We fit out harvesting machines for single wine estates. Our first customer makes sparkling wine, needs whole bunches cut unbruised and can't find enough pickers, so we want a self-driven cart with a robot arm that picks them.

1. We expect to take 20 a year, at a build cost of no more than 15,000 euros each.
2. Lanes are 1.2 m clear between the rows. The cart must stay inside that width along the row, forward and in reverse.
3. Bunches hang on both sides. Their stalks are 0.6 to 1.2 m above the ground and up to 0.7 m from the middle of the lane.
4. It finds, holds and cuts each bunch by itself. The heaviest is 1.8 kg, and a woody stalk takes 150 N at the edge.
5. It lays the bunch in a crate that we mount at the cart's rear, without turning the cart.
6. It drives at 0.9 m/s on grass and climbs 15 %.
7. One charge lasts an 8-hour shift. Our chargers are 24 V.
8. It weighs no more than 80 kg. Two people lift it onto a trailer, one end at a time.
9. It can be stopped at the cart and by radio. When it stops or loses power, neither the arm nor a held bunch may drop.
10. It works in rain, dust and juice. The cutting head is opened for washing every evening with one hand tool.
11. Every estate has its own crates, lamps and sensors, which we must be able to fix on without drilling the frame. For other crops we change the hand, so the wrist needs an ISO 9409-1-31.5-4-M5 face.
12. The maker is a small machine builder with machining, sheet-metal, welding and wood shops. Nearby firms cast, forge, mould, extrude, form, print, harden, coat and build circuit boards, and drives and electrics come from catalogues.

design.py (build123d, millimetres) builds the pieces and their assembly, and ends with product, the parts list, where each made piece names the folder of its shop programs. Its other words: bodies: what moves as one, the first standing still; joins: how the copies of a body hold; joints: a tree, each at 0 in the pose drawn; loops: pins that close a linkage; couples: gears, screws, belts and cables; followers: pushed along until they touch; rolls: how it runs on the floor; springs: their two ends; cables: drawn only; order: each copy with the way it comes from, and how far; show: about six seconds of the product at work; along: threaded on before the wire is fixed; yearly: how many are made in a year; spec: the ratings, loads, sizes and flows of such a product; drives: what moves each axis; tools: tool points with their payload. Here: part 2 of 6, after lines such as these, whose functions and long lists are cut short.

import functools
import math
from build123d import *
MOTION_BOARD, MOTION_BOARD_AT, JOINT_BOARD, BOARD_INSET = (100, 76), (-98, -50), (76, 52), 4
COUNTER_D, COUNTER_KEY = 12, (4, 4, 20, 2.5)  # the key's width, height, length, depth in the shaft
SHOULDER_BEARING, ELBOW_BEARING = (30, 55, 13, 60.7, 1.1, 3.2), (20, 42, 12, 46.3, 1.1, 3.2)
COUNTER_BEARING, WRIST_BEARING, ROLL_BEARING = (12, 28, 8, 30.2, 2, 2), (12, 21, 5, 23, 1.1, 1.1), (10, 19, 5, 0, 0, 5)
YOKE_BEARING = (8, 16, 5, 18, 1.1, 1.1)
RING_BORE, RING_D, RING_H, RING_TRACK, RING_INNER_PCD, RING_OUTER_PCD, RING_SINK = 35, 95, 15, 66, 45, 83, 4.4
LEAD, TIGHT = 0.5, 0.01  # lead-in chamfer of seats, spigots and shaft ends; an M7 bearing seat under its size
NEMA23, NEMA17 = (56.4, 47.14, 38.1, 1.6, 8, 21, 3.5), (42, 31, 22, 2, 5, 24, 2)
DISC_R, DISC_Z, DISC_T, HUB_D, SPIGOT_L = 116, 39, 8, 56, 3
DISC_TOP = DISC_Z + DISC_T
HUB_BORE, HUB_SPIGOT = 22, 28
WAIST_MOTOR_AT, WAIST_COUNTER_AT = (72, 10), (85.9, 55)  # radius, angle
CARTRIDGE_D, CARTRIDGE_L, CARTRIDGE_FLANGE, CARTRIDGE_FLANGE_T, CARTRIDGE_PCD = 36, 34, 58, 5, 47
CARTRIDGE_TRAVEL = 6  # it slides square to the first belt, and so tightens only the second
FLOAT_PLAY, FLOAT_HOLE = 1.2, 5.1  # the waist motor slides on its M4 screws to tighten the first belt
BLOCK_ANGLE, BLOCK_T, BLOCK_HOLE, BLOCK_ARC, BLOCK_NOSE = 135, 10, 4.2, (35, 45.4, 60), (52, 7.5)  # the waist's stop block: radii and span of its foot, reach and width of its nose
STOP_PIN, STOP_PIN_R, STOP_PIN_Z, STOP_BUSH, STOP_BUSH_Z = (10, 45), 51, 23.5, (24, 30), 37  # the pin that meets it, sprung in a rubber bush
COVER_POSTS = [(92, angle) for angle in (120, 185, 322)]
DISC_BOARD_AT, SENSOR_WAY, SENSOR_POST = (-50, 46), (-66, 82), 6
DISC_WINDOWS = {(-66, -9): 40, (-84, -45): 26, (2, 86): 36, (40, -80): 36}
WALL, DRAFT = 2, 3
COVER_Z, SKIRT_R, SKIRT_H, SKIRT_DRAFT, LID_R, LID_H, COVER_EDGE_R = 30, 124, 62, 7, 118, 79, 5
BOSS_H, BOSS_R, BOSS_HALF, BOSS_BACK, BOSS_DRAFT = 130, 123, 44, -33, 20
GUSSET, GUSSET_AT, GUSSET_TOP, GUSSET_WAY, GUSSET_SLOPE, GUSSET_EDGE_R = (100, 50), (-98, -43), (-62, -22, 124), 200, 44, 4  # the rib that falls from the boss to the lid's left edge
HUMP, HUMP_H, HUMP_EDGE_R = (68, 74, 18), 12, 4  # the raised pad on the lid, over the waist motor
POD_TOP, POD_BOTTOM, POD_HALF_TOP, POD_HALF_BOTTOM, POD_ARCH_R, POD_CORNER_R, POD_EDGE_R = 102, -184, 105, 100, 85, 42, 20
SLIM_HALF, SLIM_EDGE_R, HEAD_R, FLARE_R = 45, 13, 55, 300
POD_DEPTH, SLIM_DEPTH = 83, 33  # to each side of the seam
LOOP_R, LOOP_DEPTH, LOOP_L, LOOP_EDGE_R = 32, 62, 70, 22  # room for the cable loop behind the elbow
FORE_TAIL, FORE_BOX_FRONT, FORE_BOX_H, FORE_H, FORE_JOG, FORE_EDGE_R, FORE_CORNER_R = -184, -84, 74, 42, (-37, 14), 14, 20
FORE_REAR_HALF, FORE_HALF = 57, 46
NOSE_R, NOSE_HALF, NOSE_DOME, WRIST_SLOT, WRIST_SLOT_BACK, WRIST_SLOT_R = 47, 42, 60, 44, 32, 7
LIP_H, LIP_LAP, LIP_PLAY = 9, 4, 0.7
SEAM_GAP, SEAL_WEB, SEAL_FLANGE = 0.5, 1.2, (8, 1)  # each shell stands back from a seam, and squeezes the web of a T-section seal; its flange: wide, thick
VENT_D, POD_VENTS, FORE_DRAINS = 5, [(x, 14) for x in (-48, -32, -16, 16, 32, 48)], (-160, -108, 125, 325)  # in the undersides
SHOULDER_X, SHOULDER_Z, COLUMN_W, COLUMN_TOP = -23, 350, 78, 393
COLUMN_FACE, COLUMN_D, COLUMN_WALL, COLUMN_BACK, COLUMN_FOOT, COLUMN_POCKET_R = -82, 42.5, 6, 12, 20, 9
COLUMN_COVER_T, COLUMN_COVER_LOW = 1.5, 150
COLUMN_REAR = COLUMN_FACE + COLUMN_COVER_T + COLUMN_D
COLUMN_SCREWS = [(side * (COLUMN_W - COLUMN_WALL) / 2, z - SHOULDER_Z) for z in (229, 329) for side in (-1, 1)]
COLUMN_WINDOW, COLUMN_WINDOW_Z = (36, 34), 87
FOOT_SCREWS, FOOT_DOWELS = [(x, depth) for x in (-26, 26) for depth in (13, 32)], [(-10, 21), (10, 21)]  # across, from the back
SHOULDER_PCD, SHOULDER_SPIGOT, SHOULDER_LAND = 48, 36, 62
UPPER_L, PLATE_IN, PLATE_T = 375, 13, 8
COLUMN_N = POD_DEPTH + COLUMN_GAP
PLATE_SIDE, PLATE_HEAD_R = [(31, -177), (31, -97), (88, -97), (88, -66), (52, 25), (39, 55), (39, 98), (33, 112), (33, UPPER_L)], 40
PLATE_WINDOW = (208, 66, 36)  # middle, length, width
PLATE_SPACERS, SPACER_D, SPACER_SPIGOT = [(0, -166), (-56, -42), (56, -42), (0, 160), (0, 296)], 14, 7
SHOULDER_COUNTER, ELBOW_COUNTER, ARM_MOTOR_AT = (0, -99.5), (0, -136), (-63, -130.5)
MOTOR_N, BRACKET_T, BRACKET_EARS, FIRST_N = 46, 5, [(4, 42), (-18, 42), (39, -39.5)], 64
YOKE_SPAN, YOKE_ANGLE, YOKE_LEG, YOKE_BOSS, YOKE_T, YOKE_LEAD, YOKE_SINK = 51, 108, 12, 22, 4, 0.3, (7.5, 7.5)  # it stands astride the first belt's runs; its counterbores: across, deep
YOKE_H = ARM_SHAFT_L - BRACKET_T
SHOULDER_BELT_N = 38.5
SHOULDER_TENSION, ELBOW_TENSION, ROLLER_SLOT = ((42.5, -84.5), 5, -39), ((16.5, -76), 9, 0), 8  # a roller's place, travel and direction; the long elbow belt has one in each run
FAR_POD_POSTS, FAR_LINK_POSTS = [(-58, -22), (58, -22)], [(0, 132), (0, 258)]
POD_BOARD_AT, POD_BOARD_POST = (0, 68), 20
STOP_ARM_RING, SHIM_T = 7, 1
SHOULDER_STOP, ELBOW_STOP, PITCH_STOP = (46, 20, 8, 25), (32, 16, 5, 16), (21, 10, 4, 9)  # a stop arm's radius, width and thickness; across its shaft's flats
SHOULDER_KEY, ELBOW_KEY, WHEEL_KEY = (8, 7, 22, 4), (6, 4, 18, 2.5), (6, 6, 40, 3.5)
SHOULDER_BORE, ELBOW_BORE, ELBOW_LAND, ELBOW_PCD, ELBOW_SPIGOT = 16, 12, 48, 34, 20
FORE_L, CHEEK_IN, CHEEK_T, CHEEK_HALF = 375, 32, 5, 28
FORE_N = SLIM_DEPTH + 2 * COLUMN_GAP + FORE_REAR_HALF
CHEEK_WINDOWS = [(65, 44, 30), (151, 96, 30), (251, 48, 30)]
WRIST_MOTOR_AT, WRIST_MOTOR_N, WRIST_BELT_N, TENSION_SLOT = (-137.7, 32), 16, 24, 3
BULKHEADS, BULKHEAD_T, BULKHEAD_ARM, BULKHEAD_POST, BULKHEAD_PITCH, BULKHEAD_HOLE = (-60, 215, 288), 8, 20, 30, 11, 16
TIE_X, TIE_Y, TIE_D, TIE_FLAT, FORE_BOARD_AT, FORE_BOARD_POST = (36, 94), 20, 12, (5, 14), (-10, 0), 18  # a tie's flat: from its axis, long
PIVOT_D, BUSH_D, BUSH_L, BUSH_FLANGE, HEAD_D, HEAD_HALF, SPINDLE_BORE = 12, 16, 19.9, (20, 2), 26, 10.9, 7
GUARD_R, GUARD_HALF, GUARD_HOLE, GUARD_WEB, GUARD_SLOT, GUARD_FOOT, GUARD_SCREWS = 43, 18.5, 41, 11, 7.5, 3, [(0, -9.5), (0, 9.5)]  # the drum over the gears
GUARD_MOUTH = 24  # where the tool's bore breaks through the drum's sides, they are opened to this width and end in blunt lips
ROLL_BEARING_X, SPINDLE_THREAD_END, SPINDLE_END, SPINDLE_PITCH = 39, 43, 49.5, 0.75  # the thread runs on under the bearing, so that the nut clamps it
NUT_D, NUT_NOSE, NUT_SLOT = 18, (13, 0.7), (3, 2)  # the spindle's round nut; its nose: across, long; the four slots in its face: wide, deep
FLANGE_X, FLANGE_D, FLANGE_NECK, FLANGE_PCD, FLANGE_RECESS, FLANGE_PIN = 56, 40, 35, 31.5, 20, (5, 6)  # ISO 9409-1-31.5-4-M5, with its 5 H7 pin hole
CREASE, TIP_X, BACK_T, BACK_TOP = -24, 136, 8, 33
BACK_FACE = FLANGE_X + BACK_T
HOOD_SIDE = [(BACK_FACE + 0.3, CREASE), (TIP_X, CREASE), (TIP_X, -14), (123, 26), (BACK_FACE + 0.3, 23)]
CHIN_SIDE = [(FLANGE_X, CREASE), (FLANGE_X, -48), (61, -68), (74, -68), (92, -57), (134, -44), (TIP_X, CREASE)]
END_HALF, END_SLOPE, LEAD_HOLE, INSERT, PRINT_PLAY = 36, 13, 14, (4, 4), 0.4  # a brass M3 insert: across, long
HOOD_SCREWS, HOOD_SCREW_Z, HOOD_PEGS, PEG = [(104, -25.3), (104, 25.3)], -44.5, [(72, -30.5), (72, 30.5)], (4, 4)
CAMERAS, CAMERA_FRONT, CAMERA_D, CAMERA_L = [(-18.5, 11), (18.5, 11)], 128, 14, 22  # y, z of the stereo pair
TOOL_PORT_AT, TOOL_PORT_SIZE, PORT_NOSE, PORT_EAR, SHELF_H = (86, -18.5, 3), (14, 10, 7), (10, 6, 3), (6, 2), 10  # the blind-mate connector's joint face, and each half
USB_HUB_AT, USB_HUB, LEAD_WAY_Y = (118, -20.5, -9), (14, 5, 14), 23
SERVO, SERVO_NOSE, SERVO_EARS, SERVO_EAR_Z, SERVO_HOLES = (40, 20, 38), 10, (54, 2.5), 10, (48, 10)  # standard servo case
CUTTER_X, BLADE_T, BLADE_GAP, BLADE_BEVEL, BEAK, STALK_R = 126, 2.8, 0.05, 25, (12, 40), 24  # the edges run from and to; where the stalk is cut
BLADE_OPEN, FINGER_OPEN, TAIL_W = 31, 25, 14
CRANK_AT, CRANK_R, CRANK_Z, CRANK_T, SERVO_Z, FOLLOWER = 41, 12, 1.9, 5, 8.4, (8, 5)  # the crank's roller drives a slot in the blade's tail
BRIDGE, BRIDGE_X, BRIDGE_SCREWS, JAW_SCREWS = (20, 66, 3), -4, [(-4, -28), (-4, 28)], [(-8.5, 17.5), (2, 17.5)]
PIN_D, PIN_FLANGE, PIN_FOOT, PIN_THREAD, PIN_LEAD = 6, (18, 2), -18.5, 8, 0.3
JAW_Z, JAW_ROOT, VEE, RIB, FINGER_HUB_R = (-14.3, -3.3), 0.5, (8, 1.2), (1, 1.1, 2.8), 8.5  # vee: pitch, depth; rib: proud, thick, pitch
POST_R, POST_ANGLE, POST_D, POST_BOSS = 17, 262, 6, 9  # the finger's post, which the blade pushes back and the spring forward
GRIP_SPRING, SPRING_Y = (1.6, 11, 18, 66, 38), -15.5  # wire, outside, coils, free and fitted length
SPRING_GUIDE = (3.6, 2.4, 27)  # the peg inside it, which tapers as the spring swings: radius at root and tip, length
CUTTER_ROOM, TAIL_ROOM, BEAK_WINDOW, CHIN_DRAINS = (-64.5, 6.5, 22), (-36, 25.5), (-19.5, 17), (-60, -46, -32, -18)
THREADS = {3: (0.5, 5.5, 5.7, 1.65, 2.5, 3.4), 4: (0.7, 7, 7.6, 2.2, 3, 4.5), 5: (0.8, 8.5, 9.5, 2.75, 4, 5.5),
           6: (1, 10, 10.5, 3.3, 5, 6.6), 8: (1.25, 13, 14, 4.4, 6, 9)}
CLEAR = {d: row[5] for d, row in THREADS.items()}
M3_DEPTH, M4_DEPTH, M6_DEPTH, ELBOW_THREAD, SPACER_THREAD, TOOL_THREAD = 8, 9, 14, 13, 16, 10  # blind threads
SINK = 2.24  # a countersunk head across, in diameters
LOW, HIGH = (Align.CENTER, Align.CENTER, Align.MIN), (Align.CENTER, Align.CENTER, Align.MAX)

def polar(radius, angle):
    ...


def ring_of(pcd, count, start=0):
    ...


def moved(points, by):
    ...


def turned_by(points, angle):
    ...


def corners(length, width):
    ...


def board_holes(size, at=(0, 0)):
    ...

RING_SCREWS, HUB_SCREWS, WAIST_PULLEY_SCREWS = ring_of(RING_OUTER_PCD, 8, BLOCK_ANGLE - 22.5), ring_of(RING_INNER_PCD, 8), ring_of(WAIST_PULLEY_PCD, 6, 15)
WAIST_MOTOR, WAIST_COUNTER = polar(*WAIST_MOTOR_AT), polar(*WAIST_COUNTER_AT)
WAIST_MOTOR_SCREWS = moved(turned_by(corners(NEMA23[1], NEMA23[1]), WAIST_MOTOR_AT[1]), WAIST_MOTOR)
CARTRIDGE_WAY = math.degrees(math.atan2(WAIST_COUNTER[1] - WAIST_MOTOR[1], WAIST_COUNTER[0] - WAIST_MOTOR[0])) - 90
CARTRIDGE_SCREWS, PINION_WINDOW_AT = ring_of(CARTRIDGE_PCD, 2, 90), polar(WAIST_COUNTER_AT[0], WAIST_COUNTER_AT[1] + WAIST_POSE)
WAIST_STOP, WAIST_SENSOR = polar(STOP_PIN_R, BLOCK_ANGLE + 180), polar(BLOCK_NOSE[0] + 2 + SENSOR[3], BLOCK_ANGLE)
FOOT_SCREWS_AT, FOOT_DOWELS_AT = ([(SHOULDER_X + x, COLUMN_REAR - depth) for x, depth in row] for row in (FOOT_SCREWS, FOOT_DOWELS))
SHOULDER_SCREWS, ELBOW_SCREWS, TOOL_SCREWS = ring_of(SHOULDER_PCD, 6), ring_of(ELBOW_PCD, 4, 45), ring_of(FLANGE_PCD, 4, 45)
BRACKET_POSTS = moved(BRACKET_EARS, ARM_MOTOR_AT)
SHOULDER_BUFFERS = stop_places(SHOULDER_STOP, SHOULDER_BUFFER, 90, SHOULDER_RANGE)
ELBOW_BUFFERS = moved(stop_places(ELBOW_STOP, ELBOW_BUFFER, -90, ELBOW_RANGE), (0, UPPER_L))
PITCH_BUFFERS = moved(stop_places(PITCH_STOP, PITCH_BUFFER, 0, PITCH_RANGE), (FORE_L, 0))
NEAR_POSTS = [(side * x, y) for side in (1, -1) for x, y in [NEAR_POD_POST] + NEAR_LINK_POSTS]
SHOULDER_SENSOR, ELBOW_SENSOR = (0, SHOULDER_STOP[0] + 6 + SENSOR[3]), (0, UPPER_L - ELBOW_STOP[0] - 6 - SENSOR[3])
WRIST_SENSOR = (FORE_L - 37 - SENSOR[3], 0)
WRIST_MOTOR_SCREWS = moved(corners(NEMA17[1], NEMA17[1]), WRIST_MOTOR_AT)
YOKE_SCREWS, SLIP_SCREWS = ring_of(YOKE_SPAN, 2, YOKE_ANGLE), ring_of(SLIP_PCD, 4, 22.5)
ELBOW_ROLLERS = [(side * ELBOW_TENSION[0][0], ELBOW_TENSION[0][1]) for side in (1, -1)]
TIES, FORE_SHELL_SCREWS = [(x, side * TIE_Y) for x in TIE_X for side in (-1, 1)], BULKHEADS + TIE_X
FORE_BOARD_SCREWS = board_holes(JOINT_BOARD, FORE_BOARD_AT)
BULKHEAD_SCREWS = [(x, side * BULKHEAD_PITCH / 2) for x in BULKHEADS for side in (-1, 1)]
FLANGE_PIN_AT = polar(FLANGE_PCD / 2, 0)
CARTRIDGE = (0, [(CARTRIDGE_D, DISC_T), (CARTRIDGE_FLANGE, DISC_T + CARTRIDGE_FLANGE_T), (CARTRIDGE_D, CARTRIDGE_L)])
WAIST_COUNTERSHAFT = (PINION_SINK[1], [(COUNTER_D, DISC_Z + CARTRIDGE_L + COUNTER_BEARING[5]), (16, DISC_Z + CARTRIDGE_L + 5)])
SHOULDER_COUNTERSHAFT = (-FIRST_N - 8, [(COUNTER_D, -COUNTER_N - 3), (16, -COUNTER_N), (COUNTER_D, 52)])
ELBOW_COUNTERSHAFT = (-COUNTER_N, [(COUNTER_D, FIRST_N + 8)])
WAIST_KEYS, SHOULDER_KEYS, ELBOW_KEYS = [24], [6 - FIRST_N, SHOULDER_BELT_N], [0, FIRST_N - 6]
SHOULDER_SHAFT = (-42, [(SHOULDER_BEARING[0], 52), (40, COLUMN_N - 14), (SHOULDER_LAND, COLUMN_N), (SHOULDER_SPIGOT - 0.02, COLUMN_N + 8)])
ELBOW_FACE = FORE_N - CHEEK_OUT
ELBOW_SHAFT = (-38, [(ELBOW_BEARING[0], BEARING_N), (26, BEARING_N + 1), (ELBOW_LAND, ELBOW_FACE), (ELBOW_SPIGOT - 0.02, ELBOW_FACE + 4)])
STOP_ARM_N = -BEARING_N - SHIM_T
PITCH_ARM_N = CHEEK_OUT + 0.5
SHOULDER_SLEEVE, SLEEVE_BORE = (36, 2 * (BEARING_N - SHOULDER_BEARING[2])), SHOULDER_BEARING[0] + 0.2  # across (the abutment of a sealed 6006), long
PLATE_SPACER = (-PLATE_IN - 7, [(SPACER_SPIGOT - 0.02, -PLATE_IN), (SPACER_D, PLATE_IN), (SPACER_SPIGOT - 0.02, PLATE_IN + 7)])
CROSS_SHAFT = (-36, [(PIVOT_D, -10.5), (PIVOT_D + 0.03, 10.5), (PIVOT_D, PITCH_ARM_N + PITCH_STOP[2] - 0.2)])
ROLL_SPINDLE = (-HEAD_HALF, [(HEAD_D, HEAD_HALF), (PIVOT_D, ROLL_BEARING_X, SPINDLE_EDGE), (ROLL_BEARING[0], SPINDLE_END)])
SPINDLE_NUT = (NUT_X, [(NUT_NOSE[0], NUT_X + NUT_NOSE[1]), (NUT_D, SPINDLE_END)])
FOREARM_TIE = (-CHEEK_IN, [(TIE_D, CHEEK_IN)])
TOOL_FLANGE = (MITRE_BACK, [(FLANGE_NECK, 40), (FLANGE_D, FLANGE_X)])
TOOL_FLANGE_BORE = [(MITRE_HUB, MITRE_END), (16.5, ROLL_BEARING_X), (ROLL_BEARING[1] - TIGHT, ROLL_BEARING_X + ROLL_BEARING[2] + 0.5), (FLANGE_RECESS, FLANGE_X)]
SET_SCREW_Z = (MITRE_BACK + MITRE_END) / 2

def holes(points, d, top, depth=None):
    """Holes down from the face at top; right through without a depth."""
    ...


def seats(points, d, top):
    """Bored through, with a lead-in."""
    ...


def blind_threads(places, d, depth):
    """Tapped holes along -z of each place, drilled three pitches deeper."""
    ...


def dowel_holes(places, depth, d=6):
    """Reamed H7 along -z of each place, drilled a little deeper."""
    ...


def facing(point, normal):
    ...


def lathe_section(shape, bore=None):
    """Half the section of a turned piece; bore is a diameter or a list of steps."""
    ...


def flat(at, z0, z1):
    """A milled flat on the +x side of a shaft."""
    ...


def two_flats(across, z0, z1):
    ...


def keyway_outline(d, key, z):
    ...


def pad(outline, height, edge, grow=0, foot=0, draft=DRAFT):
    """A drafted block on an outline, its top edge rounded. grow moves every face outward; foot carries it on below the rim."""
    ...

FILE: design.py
def stop_block_outline():
    inner, outer, span = BLOCK_ARC
    with BuildSketch() as outline:
        Circle(outer)
        Circle(inner, mode=Mode.SUBTRACT)
        Polygon((0, 0), polar(2 * outer, -span / 2), polar(2 * outer, span / 2), align=None, mode=Mode.INTERSECT)
        with Locations((BLOCK_NOSE[0], 0)):
            Rectangle(BLOCK_NOSE[0] - RING_OUTER_PCD / 2, BLOCK_NOSE[1], align=(Align.MAX, Align.CENTER))
    return outline.sketch


BLOCK_SCREWS = turned_by(RING_SCREWS[:2], -BLOCK_ANGLE)


def make_stop_block():
    """On the bearing's fixed ring. Its nose meets the stop pin from either side, and its end face is the home sensor's flag."""
    with BuildPart() as block:
        extrude(stop_block_outline(), amount=BLOCK_T)
        holes(BLOCK_SCREWS, BLOCK_HOLE, BLOCK_T)
    return block.part


DOWEL_IN_DISC, DOWEL_IN_COLUMN = 5.5, 10.8  # the two blind holes shut each pin in, with 0.3 to spare
DISC_SEATS = {HUB_SPIGOT: [(0, 0)], STOP_BUSH[0] - 0.04: [WAIST_STOP]}
DISC_THREADS = {3: board_holes(JOINT_BOARD, DISC_BOARD_AT) + [WAIST_SENSOR] + SLIP_SCREWS, 4: WAIST_MOTOR_SCREWS + [polar(*post) for post in COVER_POSTS],
                5: moved(turned_by(CARTRIDGE_SCREWS, CARTRIDGE_WAY), WAIST_COUNTER)}


def disc_outline():
    with BuildSketch() as outline:
        Circle(DISC_R)
        for place, d in {WAIST_MOTOR: NEMA23[2] + FLOAT_PLAY, SENSOR_WAY: 10, **DISC_WINDOWS}.items():
            with Locations(place):
                Circle(d / 2, mode=Mode.SUBTRACT)
        with Locations(WAIST_COUNTER):
            SlotCenterToCenter(CARTRIDGE_TRAVEL, CARTRIDGE_D + 0.4, rotation=CARTRIDGE_WAY, mode=Mode.SUBTRACT)
    return outline.sketch


def make_turntable():
    with BuildPart() as disc:
        extrude(disc_outline(), amount=DISC_T)
        for d, points in DISC_SEATS.items():
            seats(points, d, DISC_T)
        holes(HUB_SCREWS, CLEAR[4], DISC_T)
        holes(FOOT_SCREWS_AT, CLEAR[6], DISC_T)
        dowel_holes([(x, y, DISC_T) for x, y in FOOT_DOWELS_AT], DOWEL_IN_DISC)
        for d, points in DISC_THREADS.items():
            holes(points, d, DISC_T)
    return disc.part


def make_waist_cartridge():
    with BuildPart() as cartridge:
        revolve(lathe_section(CARTRIDGE, COUNTER_BEARING[1] - TIGHT), Axis.Z)
        with BuildSketch():
            with Locations(*CARTRIDGE_SCREWS):
                SlotCenterToCenter(CARTRIDGE_TRAVEL, CLEAR[5])
        extrude(amount=CARTRIDGE_L, mode=Mode.SUBTRACT)
    return cartridge.part


def countershaft(shape, keys):
    with BuildPart() as shaft:
        revolve(lathe_section(shape), Axis.Z)
        for z in keys:
            extrude(keyway_outline(COUNTER_D, COUNTER_KEY, z), amount=10, mode=Mode.SUBTRACT)
    return shaft.part


def make_waist_countershaft():
    with BuildPart() as shaft:
        add(countershaft(WAIST_COUNTERSHAFT, WAIST_KEYS))
        blind_threads([facing((0, 0, WAIST_COUNTERSHAFT[0]), (0, 0, -1))], 4, M4_DEPTH)
    return shaft.part


def make_shoulder_countershaft():
    return countershaft(SHOULDER_COUNTERSHAFT, SHOULDER_KEYS)


def make_elbow_countershaft():
    return countershaft(ELBOW_COUNTERSHAFT, ELBOW_KEYS)


def cover_skin(grow=0, foot=0):
    """The turntable cover as a solid: a stepped cone with a boss whose front runs on from the skirt, and a gusset beside it."""
    with BuildSketch() as skirt:
        Circle(SKIRT_R)
    with BuildSketch() as lid:
        Circle(LID_R)
    with BuildSketch() as brow:
        Circle(BOSS_R)
    with BuildSketch() as mound:
        with Locations((SHOULDER_X, BOSS_BACK)):
            RectangleRounded(2 * BOSS_HALF, SKIRT_R, 10, align=(Align.CENTER, Align.MAX))
        offset(amount=BOSS_H * math.tan(math.radians(BOSS_DRAFT)))
    with BuildSketch() as hump:
        with Locations(WAIST_MOTOR):
            RectangleRounded(*HUMP, rotation=WAIST_MOTOR_AT[1])
    with BuildSketch() as strip:
        with Locations(GUSSET_AT):
            Rectangle(*GUSSET)
    with BuildPart() as gusset:
        add(pad(strip.sketch, BOSS_H, 0, grow, foot, SKIRT_DRAFT))
        add(pad(lid.sketch, BOSS_H, 0, grow - 1, foot, SKIRT_DRAFT), mode=Mode.INTERSECT)
        slope = Plane(GUSSET_TOP, z_dir=(*polar(math.tan(math.radians(GUSSET_SLOPE)), GUSSET_WAY), 1)).offset(grow)
        split(bisect_by=slope, keep=Keep.BOTTOM)
        split(bisect_by=Plane.XY.offset(SKIRT_H))
        fillet(gusset.faces().filter_by(slope).edges(), GUSSET_EDGE_R + grow)
    with BuildPart() as boss:
        add(pad(mound.sketch, BOSS_H, 0, grow, foot, BOSS_DRAFT))
        add(pad(brow.sketch, BOSS_H + 10, 0, grow, foot, SKIRT_DRAFT), mode=Mode.INTERSECT)
        split(bisect_by=Plane.XY.offset(SKIRT_H - 3 * COVER_EDGE_R))
        front = boss.faces().filter_by(GeomType.CONE).sort_by(SortBy.AREA)[-1]
        fillet(front.edges().filter_by(lambda edge: edge.bounding_box().size.Z > 1), 12 + grow)
        fillet(boss.faces().sort_by(Axis.Z)[-1].edges(), COVER_EDGE_R + grow)
    with BuildPart() as skin:
        add(pad(skirt.sketch, SKIRT_H, COVER_EDGE_R, grow, foot, SKIRT_DRAFT))
        add(pad(lid.sketch, LID_H, COVER_EDGE_R, grow, foot, SKIRT_DRAFT))
        add(boss.part)
        add(gusset.part)
        with Locations((0, 0, LID_H - HUMP_H)):
            add(pad(hump.sketch, 2 * HUMP_H, HUMP_EDGE_R, grow, 0, SKIRT_DRAFT))
    return skin.part


OPENING_AT, OPENING, OPENING_R = (SHOULDER_X, (COLUMN_FACE + COLUMN_REAR) / 2), (COLUMN_W + 3, COLUMN_REAR - COLUMN_FACE + 3), 3.5


def column_opening():
    with BuildSketch() as opening:
        with Locations(OPENING_AT):
            RectangleRounded(*OPENING, OPENING_R)
    return opening.sketch


def make_turntable_cover():
    with BuildPart() as cover:
        add(cover_skin())
        add(cover_skin(-WALL, 10), mode=Mode.SUBTRACT)
        extrude(column_opening(), amount=2 * BOSS_H, mode=Mode.SUBTRACT)
        holes([polar(*post) for post in COVER_POSTS], CLEAR[4], BOSS_H)
    return cover.part


COLUMN_ENDS = (DISC_TOP - SHOULDER_Z, COLUMN_TOP - SHOULDER_Z)
COLUMN_POCKET = (COLUMN_ENDS[0] + COLUMN_FOOT, COLUMN_ENDS[1] - COLUMN_WALL)


def make_column():
    """About the shoulder axis, its back on z = 0; the pocket is the cable way."""
    with BuildPart() as column:
        with BuildSketch():
            with Locations((0, sum(COLUMN_ENDS) / 2)):
                Rectangle(COLUMN_W, COLUMN_ENDS[1] - COLUMN_ENDS[0])
            with Locations((0, COLUMN_WINDOW_Z - SHOULDER_Z)):
                RectangleRounded(*COLUMN_WINDOW, COLUMN_POCKET_R, mode=Mode.SUBTRACT)
        extrude(amount=COLUMN_D)
        with BuildSketch(Plane.XY.offset(COLUMN_BACK)):
            with Locations((0, sum(COLUMN_POCKET) / 2)):
                RectangleRounded(COLUMN_W - 2 * COLUMN_WALL, COLUMN_POCKET[1] - COLUMN_POCKET[0], COLUMN_POCKET_R)
        extrude(amount=COLUMN_D, mode=Mode.SUBTRACT)
        with Locations(facing((0, 0, 0), (0, 0, -1))):
            CounterSinkHole(SHOULDER_SPIGOT / 2, SHOULDER_SPIGOT / 2 + LEAD, counter_sink_angle=90)
        holes(SHOULDER_SCREWS, CLEAR[6], COLUMN_BACK)
        blind_threads([(x, y, COLUMN_D) for x, y in COLUMN_SCREWS], 3, M3_DEPTH)
        blind_threads([facing((x, COLUMN_ENDS[0], z), (0, -1, 0)) for x, z in FOOT_SCREWS], 6, M6_DEPTH)
        dowel_holes([facing((x, COLUMN_ENDS[0], z), (0, -1, 0)) for x, z in FOOT_DOWELS], DOWEL_IN_COLUMN)
    return column.part


def make_column_cover():
    with BuildPart() as cover:
        with BuildSketch():
            with Locations((0, (COLUMN_TOP + COLUMN_COVER_LOW) / 2 - SHOULDER_Z)):
                RectangleRounded(COLUMN_W, COLUMN_TOP - COLUMN_COVER_LOW, 1)
        extrude(amount=COLUMN_COVER_T)
        holes(COLUMN_SCREWS, 3.2, COLUMN_COVER_T)
    return cover.part


# ======== Upper arm

SHOULDER_KEY_N = SHOULDER_BELT_N + 0.5


def make_shoulder_shaft():
    """Stands still on the column; its end is threaded M30 x 1.5 for a KM6 nut."""
    with BuildPart() as shaft:
        revolve(lathe_section(SHOULDER_SHAFT, SHOULDER_BORE), Axis.Z)
        extrude(keyway_outline(SHOULDER_BEARING[0], SHOULDER_KEY, SHOULDER_KEY_N), amount=10, mode=Mode.SUBTRACT)
        two_flats(SHOULDER_STOP[3], SHOULDER_SHAFT[0] - 1, STOP_ARM_N + LEAD)
        holes(SHOULDER_SCREWS, 6, COLUMN_N, 15)
    return shaft.part


def make_shoulder_sleeve():
    """Between the inner rings; it is faced to the measured distance of the plates, so that the nut doesn't strain the bearings."""
    with BuildPart() as sleeve:
        Cylinder(SHOULDER_SLEEVE[0] / 2, SHOULDER_SLEEVE[1])
        Hole(SLEEVE_BORE / 2)
    return sleeve.part


def make_elbow_shaft():
    """Turns with the forearm; its end is threaded M20 x 1 for a KM4 nut."""
    with BuildPart() as shaft:
        revolve(lathe_section(ELBOW_SHAFT, ELBOW_BORE), Axis.Z)
        extrude(keyway_outline(ELBOW_BEARING[0], ELBOW_KEY, 0), amount=10, mode=Mode.SUBTRACT)
        two_flats(ELBOW_STOP[3], ELBOW_SHAFT[0] - 1, STOP_ARM_N + LEAD)
        blind_threads([(x, y, ELBOW_FACE) for x, y in ELBOW_SCREWS], 5, ELBOW_THREAD)
    return shaft.part


def stop_arm(d, stop, toward, ring=STOP_ARM_RING):
    """Keyed by the shaft's two flats; it meets the buffers, and at shoulder and elbow it is the home sensor's flag."""
    radius, width, thick, across = stop
    with BuildPart() as arm:
        with BuildSketch():
            Circle(d / 2 + ring)
            with Locations(polar((radius + 4) / 2, toward)):
                RectangleRounded(radius + 4, width, 2, rotation=toward)
            with BuildSketch(mode=Mode.SUBTRACT):
                Circle(d / 2 + 0.1)
                Rectangle(across + 0.2, 2 * d, mode=Mode.INTERSECT)
        extrude(amount=thick)
    return arm.part


def make_shoulder_stop_arm():
    return stop_arm(SHOULDER_BEARING[0], SHOULDER_STOP, 90)


def make_elbow_stop_arm():
    return stop_arm(ELBOW_BEARING[0], ELBOW_STOP, 180)


def arm_plate_outline(tension):
    places, travel, direction = tension
    with BuildSketch() as outline:
        Polygon(*PLATE_SIDE, *[(-x, y) for x, y in PLATE_SIDE[::-1]], align=None)
        with Locations((0, UPPER_L)):
            Circle(PLATE_HEAD_R)
        fillet(outline.vertices().filter_by_position(Axis.Y, PLATE_SIDE[0][1], UPPER_L - 1), 5)
        with Locations((0, PLATE_WINDOW[0])):
            SlotOverall(*PLATE_WINDOW[1:], rotation=90, mode=Mode.SUBTRACT)
        with Locations(*places):
            SlotCenterToCenter(travel, ROLLER_SLOT, rotation=direction, mode=Mode.SUBTRACT)
    return outline.sketch


PLATE_SEATS = {SHOULDER_BEARING[1] - TIGHT: [(0, 0)], ELBOW_BEARING[1] - TIGHT: [(0, UPPER_L)], COUNTER_BEARING[1] - TIGHT: [SHOULDER_COUNTER, ELBOW_COUNTER]}
KEY_HOLE = 8  # the near posts' screws pass the far plate
NEAR_TENSION, FAR_TENSION = ([SHOULDER_TENSION[0]], *SHOULDER_TENSION[1:]), (ELBOW_ROLLERS, *ELBOW_TENSION[1:])
NEAR_THREADS = {5: BRACKET_POSTS}
FAR_THREADS = {3: [SHOULDER_SENSOR, ELBOW_SENSOR] + board_holes(JOINT_BOARD, POD_BOARD_AT),
               4: FAR_POD_POSTS + FAR_LINK_POSTS, 5: BRACKET_POSTS, 6: ELBOW_BUFFERS, 8: SHOULDER_BUFFERS}


def arm_plate(tension, threads, post_hole):
    """A side plate, its outer face up."""
    with BuildPart() as plate:
        extrude(arm_plate_outline(tension), amount=PLATE_T)
        for d, points in PLATE_SEATS.items():
            seats(points, d, PLATE_T)
        for d, points in threads.items():
            holes(points, d, PLATE_T)
        holes(PLATE_SPACERS, SPACER_SPIGOT, PLATE_T)
        holes(NEAR_POSTS, post_hole, PLATE_T)
    return plate.part


def make_near_arm_plate():
    return arm_plate(NEAR_TENSION, NEAR_THREADS, CLEAR[4])


def make_far_arm_plate():
    return arm_plate(FAR_TENSION, FAR_THREADS, KEY_HOLE)


def make_plate_spacer():
    with BuildPart() as spacer:
        revolve(lathe_section(PLATE_SPACER), Axis.Z)
        blind_threads([facing((0, 0, side * PLATE_SPACER[0]), (0, 0, -side)) for side in (-1, 1)], 5, SPACER_THREAD)
    return spacer.part


def make_motor_bracket():
    """Takes a NEMA 23 face; its slots tighten the first belt."""
    with BuildPart() as bracket:
        with BuildSketch() as plan:
            Polygon((-28.5, -31), (22, -31), (29, -46.5), (48, -46.5), (48, -31), (30, -12), (30, 30), (22, 50), (-28.5, 50), align=None)
            fillet(plan.vertices(), 5)
            Circle(NEMA23[2] / 2 + 0.1, mode=Mode.SUBTRACT)
            with Locations(*BRACKET_EARS):
                SlotCenterToCenter(TENSION_SLOT, CLEAR[5], mode=Mode.SUBTRACT)
        extrude(amount=BRACKET_T)
        holes(corners(NEMA23[1], NEMA23[1]), 5, BRACKET_T)
        holes(YOKE_SCREWS, 4, BRACKET_T)
    return bracket.part


YOKE_LEGS = ring_of(YOKE_SPAN, 2)


def yoke_outline():
    with BuildSketch() as outline:
        SlotCenterToCenter(YOKE_SPAN, YOKE_LEG)
        Circle(YOKE_BOSS / 2)
        fillet(outline.vertices().filter_by_position(Axis.X, -YOKE_BOSS / 2, YOKE_BOSS / 2, inclusive=(False, False)), YOKE_LEG)
    return outline.sketch


def make_motor_yoke():
    """Bridges the motor's pulley and bears the shaft's end. It finds its place on the shaft before its screws are tightened."""
    with BuildPart() as yoke:
        with BuildSketch(Plane.XY.offset(YOKE_H)):
            add(yoke_outline())
        extrude(amount=-YOKE_T)
        with Locations(*YOKE_LEGS):
            Cylinder(YOKE_LEG / 2, YOKE_H - YOKE_T, align=LOW)
        with Locations(*[(x, y, YOKE_H) for x, y in YOKE_LEGS]):
            CounterBoreHole(CLEAR[4] / 2, YOKE_SINK[0] / 2, YOKE_SINK[1])
        with Locations(facing((0, 0, YOKE_H - YOKE_T), (0, 0, -1))):
            CounterSinkHole((YOKE_BEARING[1] - TIGHT) / 2, YOKE_BEARING[1] / 2 + YOKE_LEAD, counter_sink_angle=90)
    return yoke.part


def upper_skin(far, grow=0, foot=0):
    """Half the upper arm as a solid: the motor pod, and the slim link that flares into its round head."""
    with BuildSketch() as pod:
        Polygon((-POD_HALF_BOTTOM, POD_BOTTOM), (POD_HALF_BOTTOM, POD_BOTTOM), (POD_HALF_TOP, POD_TOP), (-POD_HALF_TOP, POD_TOP), align=None)
        fillet(pod.vertices().group_by(Axis.Y)[-1], POD_ARCH_R)
        fillet(pod.vertices().group_by(Axis.Y)[0], POD_CORNER_R)
    with BuildSketch() as slim:
        RectangleRounded(2 * SLIM_HALF, UPPER_L + 20, 20, align=(Align.CENTER, Align.MIN))
        with Locations((0, UPPER_L)):
            Circle(HEAD_R)
        fillet(slim.vertices().filter_by_position(Axis.Y, UPPER_L - HEAD_R, UPPER_L - 1), FLARE_R)
    with BuildSketch() as loop:
        with Locations((0, UPPER_L - LOOP_L / 2)):
            SlotCenterToCenter(LOOP_L, 2 * LOOP_R, rotation=90)
    with BuildPart() as skin:
        add(pad(pod.sketch, POD_DEPTH, POD_EDGE_R, grow, foot))
        add(pad(slim.sketch, SLIM_DEPTH, SLIM_EDGE_R, grow, foot))
        fillet(skin.edges(Select.NEW).filter_by(lambda edge: edge.center().Z > 1 - foot), 6 - grow)
        if far:
            add(pad(loop.sketch, LOOP_DEPTH, LOOP_EDGE_R, grow, foot))
            fillet(skin.edges(Select.NEW).filter_by(lambda edge: edge.center().Z > 1), 3 - grow)
    return skin.part


SHELL_PLAY = 3  # on the diameter, round each shaft


def upper_shell(far):
    with BuildPart() as shell:
        add(upper_skin(far))
        add(upper_skin(far, -WALL, 10), mode=Mode.SUBTRACT)
        split(bisect_by=Plane.XY.offset(SEAM_GAP))
    return shell.part


def make_right_arm_shell():
    """The near shell is parted along the link, through both shafts: each half slides off sideways, and bares the belts."""
    with BuildPart() as shell:
        add(upper_shell(far=False))
        holes([(0, 0)], SHOULDER_LAND + SHELL_PLAY, POD_DEPTH)
        holes([(0, UPPER_L)], ELBOW_LAND + SHELL_PLAY, POD_DEPTH)
        split(bisect_by=Plane.YZ.offset(SEAM_GAP))
    return shell.part


def make_left_arm_shell():
    with BuildPart() as shell:
        add(mirror(make_right_arm_shell(), about=Plane.YZ, mode=Mode.PRIVATE))
    return shell.part


def make_far_arm_shell():
    with BuildPart() as shell:
        add(upper_shell(far=True))
        holes(FAR_POD_POSTS + FAR_LINK_POSTS, CLEAR[4], POD_DEPTH)
        with Locations(*[facing((x, POD_BOTTOM, z), (0, 1, 0)) for x, z in POD_VENTS]):
            Cylinder(VENT_D / 2, 6 * WALL, mode=Mode.SUBTRACT)
    return shell.part


# ======== Forearm and wrist

def cheek_outline():
    x, y = WRIST_MOTOR_AT
    with BuildSketch() as outline:
        Polygon((x + 29, -CHEEK_HALF), (FORE_L, -CHEEK_HALF), (FORE_L, CHEEK_HALF), (x + 50, CHEEK_HALF), (x + 27, y + 24),
                (x - 26, y + 24), (x - 26, y - 26), (x + 29, y - 26), align=None)
        fillet(outline.vertices().filter_by_position(Axis.X, x - 30, 0), 5)
        with Locations((FORE_L, 0)):
            Circle(CHEEK_HALF)
        for middle, length, width in CHEEK_WINDOWS:
            with Locations((middle, 0)):
                SlotOverall(length, width, mode=Mode.SUBTRACT)
        with Locations(WRIST_MOTOR_AT):
            SlotCenterToCenter(TENSION_SLOT, 16, mode=Mode.SUBTRACT)
    return outline.sketch


CHEEK_SEATS = {ELBOW_SPIGOT: [(0, 0)], WRIST_BEARING[1] - TIGHT: [(FORE_L, 0)]}
CHEEK_THREADS = {3: FORE_BOARD_SCREWS + [WRIST_SENSOR], 4: PITCH_BUFFERS}

def make_forearm_plate():
    """Both side plates are alike; the face toward the belts is z = 0, and the plate lies above it."""
    with BuildPart() as plate:
        extrude(cheek_outline(), amount=CHEEK_T)
        with BuildSketch():
            with Locations(*WRIST_MOTOR_SCREWS):
                SlotCenterToCenter(TENSION_SLOT, CLEAR[3])
        extrude(amount=CHEEK_T, mode=Mode.SUBTRACT)
        for d, points in CHEEK_SEATS.items():
            with Locations(*[facing((x, y, 0), (0, 0, -1)) for x, y in points]):
                CounterSinkHole(d / 2, d / 2 + LEAD, counter_sink_angle=90)
        with Locations(*[facing((x, y, 0), (0, 0, -1)) for x, y in ELBOW_SCREWS]):
            CounterSinkHole(CLEAR[5] / 2, SINK * 5 / 2, counter_sink_angle=90)
        holes(BULKHEAD_SCREWS, CLEAR[4], CHEEK_T)
        holes(TIES, CLEAR[5], CHEEK_T)
        for d, points in CHEEK_THREADS.items():
            holes(points, d, CHEEK_T)
    return plate.part


def make_forearm_tie():
    """Brings the outer plate's load across to the elbow's flange; a standoff on its flat carries the shell."""
    with BuildPart() as tie:
        revolve(lathe_section(FOREARM_TIE), Axis.Z)
        blind_threads([facing((0, 0, side * CHEEK_IN), (0, 0, side)) for side in (-1, 1)], 5, ELBOW_THREAD)
        flat(TIE_FLAT[0], -TIE_FLAT[1] / 2, TIE_FLAT[1] / 2)
        Cylinder(2, TIE_D + 1, rotation=(0, 90, 0), mode=Mode.SUBTRACT)  # M4
    return tie.part


BULKHEAD_HALF = FORE_H - WALL
BULKHEAD_THREADS = ([((side * CHEEK_IN, y * BULKHEAD_PITCH / 2, BULKHEAD_T / 2), (side, 0, 0)) for side in (-1, 1) for y in (-1, 1)]
                    + [((0, side * BULKHEAD_HALF, BULKHEAD_T / 2), (0, side, 0)) for side in (-1, 1)])


def bulkhead_outline():
    with BuildSketch() as cross:
        Rectangle(2 * CHEEK_IN, BULKHEAD_ARM)
        Rectangle(BULKHEAD_POST, 2 * BULKHEAD_HALF)
        fillet(cross.vertices().sort_by_distance((0, 0))[:4], 3.5)
        Circle(BULKHEAD_HOLE / 2, mode=Mode.SUBTRACT)
    return cross.sketch


def make_bulkhead():
    """Its arms pass between the belts' runs to the side plates; its posts carry the shells."""
    with BuildPart() as bulkhead:
        extrude(bulkhead_outline(), amount=BULKHEAD_T)
        blind_threads([facing(*hole) for hole in BULKHEAD_THREADS], 4, M4_DEPTH)
    return bulkhead.part


def fore_skin(grow=0, foot=0):
    """Half the forearm as a solid: the motor box, the beam that narrows past the elbow, and the domed wrist drum."""
    side = [(FORE_BOX_FRONT - 40, FORE_REAR_HALF), (FORE_JOG[0], FORE_REAR_HALF), (FORE_JOG[1], FORE_HALF), (FORE_L + 15, FORE_HALF)]
    with BuildSketch() as beam:
        Polygon(*[(x, -y) for x, y in side], *side[::-1], align=None)
        fillet(beam.vertices().filter_by_position(Axis.X, FORE_JOG[0] - 1, FORE_JOG[1] + 1), 30)
        fillet(beam.vertices().group_by(Axis.X)[0] + beam.vertices().group_by(Axis.X)[-1], FORE_CORNER_R)
    with BuildSketch() as box:
        with Locations(((FORE_TAIL + FORE_BOX_FRONT) / 2, 0)):
            RectangleRounded(FORE_BOX_FRONT - FORE_TAIL, 2 * FORE_REAR_HALF, FORE_CORNER_R)
    with BuildSketch() as nose:
        with BuildLine():
            ThreePointArc((-NOSE_R, NOSE_HALF), (0, NOSE_DOME), (NOSE_R, NOSE_HALF))
            Line((NOSE_R, NOSE_HALF), (NOSE_R, -NOSE_HALF))
            ThreePointArc((NOSE_R, -NOSE_HALF), (0, -NOSE_DOME), (-NOSE_R, -NOSE_HALF))
            Line((-NOSE_R, -NOSE_HALF), (-NOSE_R, NOSE_HALF))
        make_face()
        fillet(nose.vertices(), 8)
        if grow:
            offset(amount=grow)
    with BuildPart() as drum:
        with BuildSketch():
            add(nose.sketch)
            split(bisect_by=Plane.YZ, keep=Keep.BOTTOM)
        revolve(axis=Axis.Y, revolution_arc=180)
        if foot:
            extrude(nose.sketch, amount=foot, dir=(0, 0, -1))
    with BuildPart() as skin:
        add(pad(beam.sketch, FORE_H, FORE_EDGE_R, grow, foot))
        add(pad(box.sketch, FORE_BOX_H, FORE_EDGE_R, grow, foot))
        with Locations((FORE_L, 0)):
            add(drum.part)
    return skin.part


def lipped_skin(grow=0, foot=0):
    """The upper half, with the joggled lip that laps over the lower half's rim."""
    with BuildSketch() as seam:
        add(fore_skin().faces().sort_by(Axis.Z)[0])
        fillet(seam.vertices().filter_by_position(Axis.X, FORE_L - NOSE_R, FORE_L - NOSE_R + 8), 10)
        offset(amount=LIP_PLAY + WALL + LIP_LAP * math.tan(math.radians(DRAFT)))
    with BuildPart() as skin:
        add(fore_skin(grow, 1))
        with Locations((0, 0, -LIP_LAP)):
            add(pad(seam.sketch, LIP_H, 4, grow, foot))
    return skin.part


def wrist_slot():
    with BuildSketch() as slot:
        with Locations((FORE_L - WRIST_SLOT_BACK, 0)):
            RectangleRounded(2 * NOSE_R, WRIST_SLOT, WRIST_SLOT_R, align=(Align.MIN, Align.CENTER))
    return slot.sketch


def forearm_shell(skin, elbow_side):
    with BuildPart() as shell:
        add(skin())
        add(skin(-WALL, 10), mode=Mode.SUBTRACT)
        extrude(wrist_slot(), amount=FORE_BOX_H, both=True, mode=Mode.SUBTRACT)
        holes([(x, 0) for x in FORE_SHELL_SCREWS], CLEAR[4], FORE_BOX_H)
        with Locations(facing((0, 0, 0), (0, elbow_side, 0))):
            Cylinder((ELBOW_LAND + SHELL_PLAY) / 2, FORE_N, align=LOW, mode=Mode.SUBTRACT)
    return shell.part


def make_upper_forearm_shell():
    return forearm_shell(lipped_skin, 1)


def make_lower_forearm_shell():
    with BuildPart() as shell:
        add(forearm_shell(fore_skin, -1))
        holes([(x, 0) for x in FORE_DRAINS], VENT_D, FORE_BOX_H)
    return shell.part


def make_cross_shaft():
    with BuildPart() as shaft:
        revolve(lathe_section(CROSS_SHAFT), Axis.Z)
        Cylinder(SPINDLE_BORE / 2, HEAD_D, rotation=(0, 90, 0), mode=Mode.SUBTRACT)  # the tool lead crosses it
        two_flats(PITCH_STOP[3], PITCH_ARM_N, PITCH_ARM_N + PITCH_STOP[2])
        blind_threads([(0, 0, CROSS_SHAFT[1][-1][1])], 4, M4_DEPTH)
    return shaft.part


def make_pitch_stop_arm():
    return stop_arm(PIVOT_D, PITCH_STOP, 0, ring=4)


def make_roll_spindle():
    """The differential's spider; its end is threaded M10 x 0.75."""
    with BuildPart() as spindle:
        revolve(lathe_section(ROLL_SPINDLE), Axis.Z)
        Hole(SPINDLE_BORE / 2)
        with Locations((-HEAD_HALF - 5, 0, 0), (HEAD_HALF + 5, 0, 0)):
            Box(10, HEAD_D, 2 * HEAD_HALF, mode=Mode.SUBTRACT)
        with Locations(facing((HEAD_HALF, 0, 0), (1, 0, 0))):
            CounterSinkHole(PIVOT_D / 2, PIVOT_D / 2 + LEAD, counter_sink_angle=90)
        blind_threads([facing((x, y, -HEAD_HALF), (0, 0, -1)) for x, y in GUARD_SCREWS], 3, M3_DEPTH)
    return spindle.part


def make_spindle_nut():
    """M10 x 0.75. A tubular key with four lugs reaches it down the flange's recess; its nose bears only on the bearing's inner ring."""
    with BuildPart() as nut:
        revolve(lathe_section(SPINDLE_NUT), Axis.Z)
        holes([(0, 0)], ROLL_BEARING[0], SPINDLE_END)
        with Locations((0, 0, SPINDLE_END)), PolarLocations(0, 2, angular_range=180):
            Box(2 * NUT_D, NUT_SLOT[0], NUT_SLOT[1], align=HIGH, mode=Mode.SUBTRACT)
    return nut.part


def make_gear_guard():
    """A drum that pitches with the hand and fills the shells' slot. The tool lead runs to the spindle in a closed channel of its web."""
    with BuildPart() as guard:
        Cylinder(GUARD_R, 2 * GUARD_HALF)
        with Locations((0, 0, (GUARD_HALF + GUARD_WEB / 2) / 2), (0, 0, -(GUARD_HALF + GUARD_WEB / 2) / 2)):
            Cylinder(GUARD_R - WALL, GUARD_HALF - GUARD_WEB / 2, mode=Mode.SUBTRACT)
        with BuildPart():
            Cylinder(GUARD_HOLE / 2 + WALL, 2 * GUARD_HALF)
            Cylinder(GUARD_HOLE / 2 + WALL, GUARD_R, rotation=(0, 90, 0), align=LOW)
            Cylinder(GUARD_R, 2 * GUARD_HALF, mode=Mode.INTERSECT)
        with BuildPart(mode=Mode.SUBTRACT):
            Cylinder(GUARD_HOLE / 2, 2 * GUARD_HALF)
            Cylinder(GUARD_HOLE / 2, GUARD_R, rotation=(0, 90, 0), align=LOW)
            Box(GUARD_R, GUARD_MOUTH, 2 * GUARD_HALF, align=(Align.MIN, Align.CENTER, Align.CENTER))
            with Locations((-HEAD_HALF, 0, 0)):
                Box(GUARD_R, GUARD_HOLE, GUARD_WEB, align=(Align.MAX, Align.CENTER, Align.CENTER), mode=Mode.SUBTRACT)
        with Locations((-HEAD_HALF - GUARD_FOOT, 0, 0)):
            Box(GUARD_R, 2 * GUARD_R, GUARD_SLOT, align=(Align.MAX, Align.CENTER, Align.CENTER), mode=Mode.SUBTRACT)
        for (_, y), d in [((0, 0), GUARD_SLOT - 0.2)] + [(screw, CLEAR[3]) for screw in GUARD_SCREWS]:
            with Locations(facing((-HEAD_HALF, y, 0), (1, 0, 0))):
                Cylinder(d / 2, GUARD_FOOT, align=HIGH, mode=Mode.SUBTRACT)
    return guard.part


def make_tool_flange():
    with BuildPart() as flange:
        revolve(lathe_section(TOOL_FLANGE, TOOL_FLANGE_BORE), Axis.Z)
        blind_threads([(x, y, FLANGE_X) for x, y in TOOL_SCREWS], 5, TOOL_THREAD)
        dowel_holes([(*FLANGE_PIN_AT, FLANGE_X)], FLANGE_PIN[1], FLANGE_PIN[0])
        with Locations(facing((0, 0, SET_SCREW_Z), (1, 0, 0))):
            Cylinder(2, FLANGE_NECK, align=LOW, mode=Mode.SUBTRACT)  # M4
    return flange.part


# ======== End piece and cutter

CUTTER_Z = CREASE - BLADE_T
SERVO_X = CUTTER_X - CRANK_AT
SERVO_MIDDLE, SERVO_FACE = SERVO_X - SERVO_NOSE + SERVO[0] / 2, CUTTER_Z + SERVO_Z
EAR_TOP = SERVO_FACE + SERVO_EAR_Z + SERVO_EARS[1]
SERVO_SCREWS, TAPPING_HOLE = moved(corners(*SERVO_HOLES), (SERVO_MIDDLE, 0)), (2.2, 9)
PORT_REAR, PORT_FRONT = (TOOL_PORT_AT[0] + side * TOOL_PORT_SIZE[0] / 2 for side in (-1, 1))
SHELF_Y, SHELF_TOP = [TOOL_PORT_AT[1] + side * TOOL_PORT_SIZE[1] / 2 for side in (-1, 1)], TOOL_PORT_AT[2] - TOOL_PORT_SIZE[2]
SHELF_END, PLUG_SCREW = PORT_FRONT + PORT_EAR[0], (PORT_FRONT + PORT_EAR[0] / 2, TOOL_PORT_AT[1])
POST_OPEN, SPRING_Z = polar(POST_R, POST_ANGLE - FINGER_OPEN), (JAW_Z[0] + JAW_Z[1]) / 2 - 0.1
SPRING_SEAT = (POST_OPEN[0] - math.sqrt((GRIP_SPRING[4] + POST_BOSS / 2) ** 2 - (POST_OPEN[1] - SPRING_Y) ** 2), SPRING_Y, SPRING_Z)
SPRING_WAY = (Vector(*POST_OPEN, SPRING_Z) - Vector(SPRING_SEAT)).normalized()


def end_block(side, rise):
    """A part of the end piece: its side view, narrowing away from the crease."""
    narrow = END_HALF - abs(rise) * math.tan(math.radians(END_SLOPE))
    with BuildPart() as block:
        with BuildSketch(Plane.XZ):
            Polygon(*side, align=None)
        extrude(amount=END_HALF, both=True)
        with BuildSketch(Plane.YZ):
            Polygon((-END_HALF, CREASE), (-narrow, CREASE + rise), (narrow, CREASE + rise), (END_HALF, CREASE), align=None)
        extrude(amount=TIP_X, dir=(1, 0, 0), mode=Mode.INTERSECT)
    return block.part


def room(x0, x1, y0, y1, z0, z1, mode=Mode.SUBTRACT):
    with Locations(((x0 + x1) / 2, (y0 + y1) / 2, (z0 + z1) / 2)):
        Box(x1 - x0, y1 - y0, z1 - z0, mode=mode)


def lengthwise(places, d, x0, x1):
    """Holes along x, at the places (y, z)."""
    with Locations(*[facing((x0, y, z), (1, 0, 0)) for y, z in places]):
        Cylinder(d / 2, x1 - x0, align=LOW, mode=Mode.SUBTRACT)


def insert_holes(points, top):
    holes(points, INSERT[0], top, INSERT[1])
    holes(points, CLEAR[3], top, INSERT[1] + 3)


def make_end_hood():
    """With the beak open it lifts straight off, with the servo, the cameras and their hub, and bares the cutter for washing. Its socket leaves the chin's plug as it goes."""
    play, camera_rear, hub_rear = PRINT_PLAY, CAMERA_FRONT - CAMERA_L, USB_HUB_AT[0] - USB_HUB[0] / 2
    with BuildPart() as hood:
        add(end_block(HOOD_SIDE, 60))
        room(BACK_FACE, TIP_X - 4, -21, 21, CREASE, SERVO_FACE + 6)
        room(SERVO_MIDDLE - SERVO[0] / 2 - play, SERVO_MIDDLE + SERVO[0] / 2 + play, -SERVO[1] / 2 - play, SERVO[1] / 2 + play, CREASE, SERVO_FACE + SERVO[2] + play)
        room(BACK_FACE, TIP_X - 7, -SERVO[1] / 2 - play, SERVO[1] / 2 + play, CREASE, EAR_TOP)
        room(BACK_FACE, BACK_FACE + 3.5, -17, 17, CREASE, 17)  # the flange screws' heads
        room(BACK_FACE, SHELF_END + play, SHELF_Y[0] - play, -SERVO[1] / 2, CREASE, TOOL_PORT_AT[2])  # the chin's shelf, with the plug and its lead
        room(PORT_REAR - 0.1, camera_rear - 2, SHELF_Y[0] - 0.1, SHELF_Y[1] + 0.1, SHELF_TOP, TOOL_PORT_AT[2] + TOOL_PORT_SIZE[2])  # the socket's seat
        room(SHELF_END, hub_rear, -21, -SERVO[1] / 2, CREASE, TOOL_PORT_AT[2] - 1)  # its leads
        for side in (-1, 1):  # the hub, and the cameras' leads
            room(hub_rear - play, TIP_X - 8, *sorted((side * (SERVO[1] / 2 + play), side * LEAD_WAY_Y)), CREASE, CAMERAS[0][1] - CAMERA_D / 2 + 1)
        lengthwise(CAMERAS, CAMERA_D + 0.2, camera_rear, TIP_X)
        holes(SERVO_SCREWS, TAPPING_HOLE[0], EAR_TOP + TAPPING_HOLE[1], TAPPING_HOLE[1])
        holes(HOOD_PEGS, PEG[0] + play, CREASE + PEG[1] + 1)
        holes(HOOD_SCREWS, INSERT[0], CREASE + INSERT[1])
        holes(HOOD_SCREWS, CLEAR[3], CREASE + INSERT[1] + 3)
        holes(moved(BRIDGE_SCREWS, (CUTTER_X, 0)), 6.6, CREASE + 2.2)
    return hood.part


def make_end_chin():
    """Bolts to the tool flange by its back plate, and carries the cutter and, on a shelf, the tool's plug; its floor drains."""
    (rear, front, half), floor, seat = CUTTER_ROOM, CUTTER_Z + JAW_Z[0] - 0.2, Vector(SPRING_SEAT) + Vector(CUTTER_X, 0, CUTTER_Z)
    with BuildPart() as chin:
        add(end_block(CHIN_SIDE, -50))
        room(CUTTER_X + rear, CUTTER_X + front, -half, half, floor, CREASE)
        room(CUTTER_X + rear, CUTTER_X + TAIL_ROOM[0], -TAIL_ROOM[1], TAIL_ROOM[1], floor, CREASE)
        room(CUTTER_X, TIP_X, *BEAK_WINDOW, floor, CREASE)
        room(CUTTER_X + BRIDGE_X - BRIDGE[0] / 2 - 0.3, CUTTER_X + front, -BRIDGE[1] / 2 - 0.3, BRIDGE[1] / 2 + 0.3, CUTTER_Z, CREASE)
        room(CUTTER_X + rear, seat.X - 0.3, -TAIL_ROOM[1], SPRING_Y + 6.5, floor, CUTTER_Z + JAW_Z[1], Mode.ADD)
        with Locations(facing(seat, SPRING_WAY)):  # the spring's seat and its guide
            Cylinder(GRIP_SPRING[1] / 2, 2, align=HIGH)
            Cone(*SPRING_GUIDE, align=LOW)
        add(end_block([(FLANGE_X, CREASE), (BACK_FACE, CREASE), (BACK_FACE, BACK_TOP), (FLANGE_X, BACK_TOP)], 60))
        with Locations(facing((FLANGE_X, 0, 0), (-1, 0, 0))):
            Cone(FLANGE_RECESS / 2 - 0.15, FLANGE_RECESS / 2 - 0.15 - LEAD, 4, align=LOW)
        room(BACK_FACE, SHELF_END, *SHELF_Y, SHELF_TOP - SHELF_H, SHELF_TOP, Mode.ADD)
        room(PORT_REAR - 2.2, PORT_REAR - 0.2, *SHELF_Y, SHELF_TOP, SHELF_TOP + 1, Mode.ADD)  # keeps the plug square
        holes([PLUG_SCREW], TAPPING_HOLE[0], SHELF_TOP, SHELF_H)
        lengthwise(TOOL_SCREWS, THREADS[5][2] + 1, BACK_FACE, PORT_FRONT - 3)  # the screws' way in
        lengthwise(TOOL_SCREWS, CLEAR[5], FLANGE_X, BACK_FACE)
        lengthwise([FLANGE_PIN_AT[::-1]], FLANGE_PIN[0] + 0.1, FLANGE_X, BACK_FACE - 1.5)
        lengthwise([(0, 0)], LEAD_HOLE, FLANGE_X - 4, BACK_FACE)
        lengthwise([(-9, 0)], 7, FLANGE_X + 1, BACK_FACE)
        lengthwise([(-11.5, 0)], 7, FLANGE_X + 4, BACK_FACE)
        with Locations(*[(x, y, CREASE) for x, y in HOOD_PEGS]):
            Cone(PEG[0] / 2, PEG[0] / 2 - 0.3, PEG[1], align=LOW)
        with BuildSketch(Plane.XY.offset(floor)):
            with Locations(*[(CUTTER_X + x, 0) for x in CHIN_DRAINS]):
                SlotOverall(16, VENT_D, rotation=90)
        extrude(amount=-30, mode=Mode.SUBTRACT)
        holes([(CUTTER_X, 0)], PIN_D + 0.2, floor)
        holes(HOOD_SCREWS, CLEAR[3], CREASE)
        holes(HOOD_SCREWS, 6.2, HOOD_SCREW_Z)
        insert_holes(moved(BRIDGE_SCREWS, (CUTTER_X, 0)), CUTTER_Z)
    return chin.part
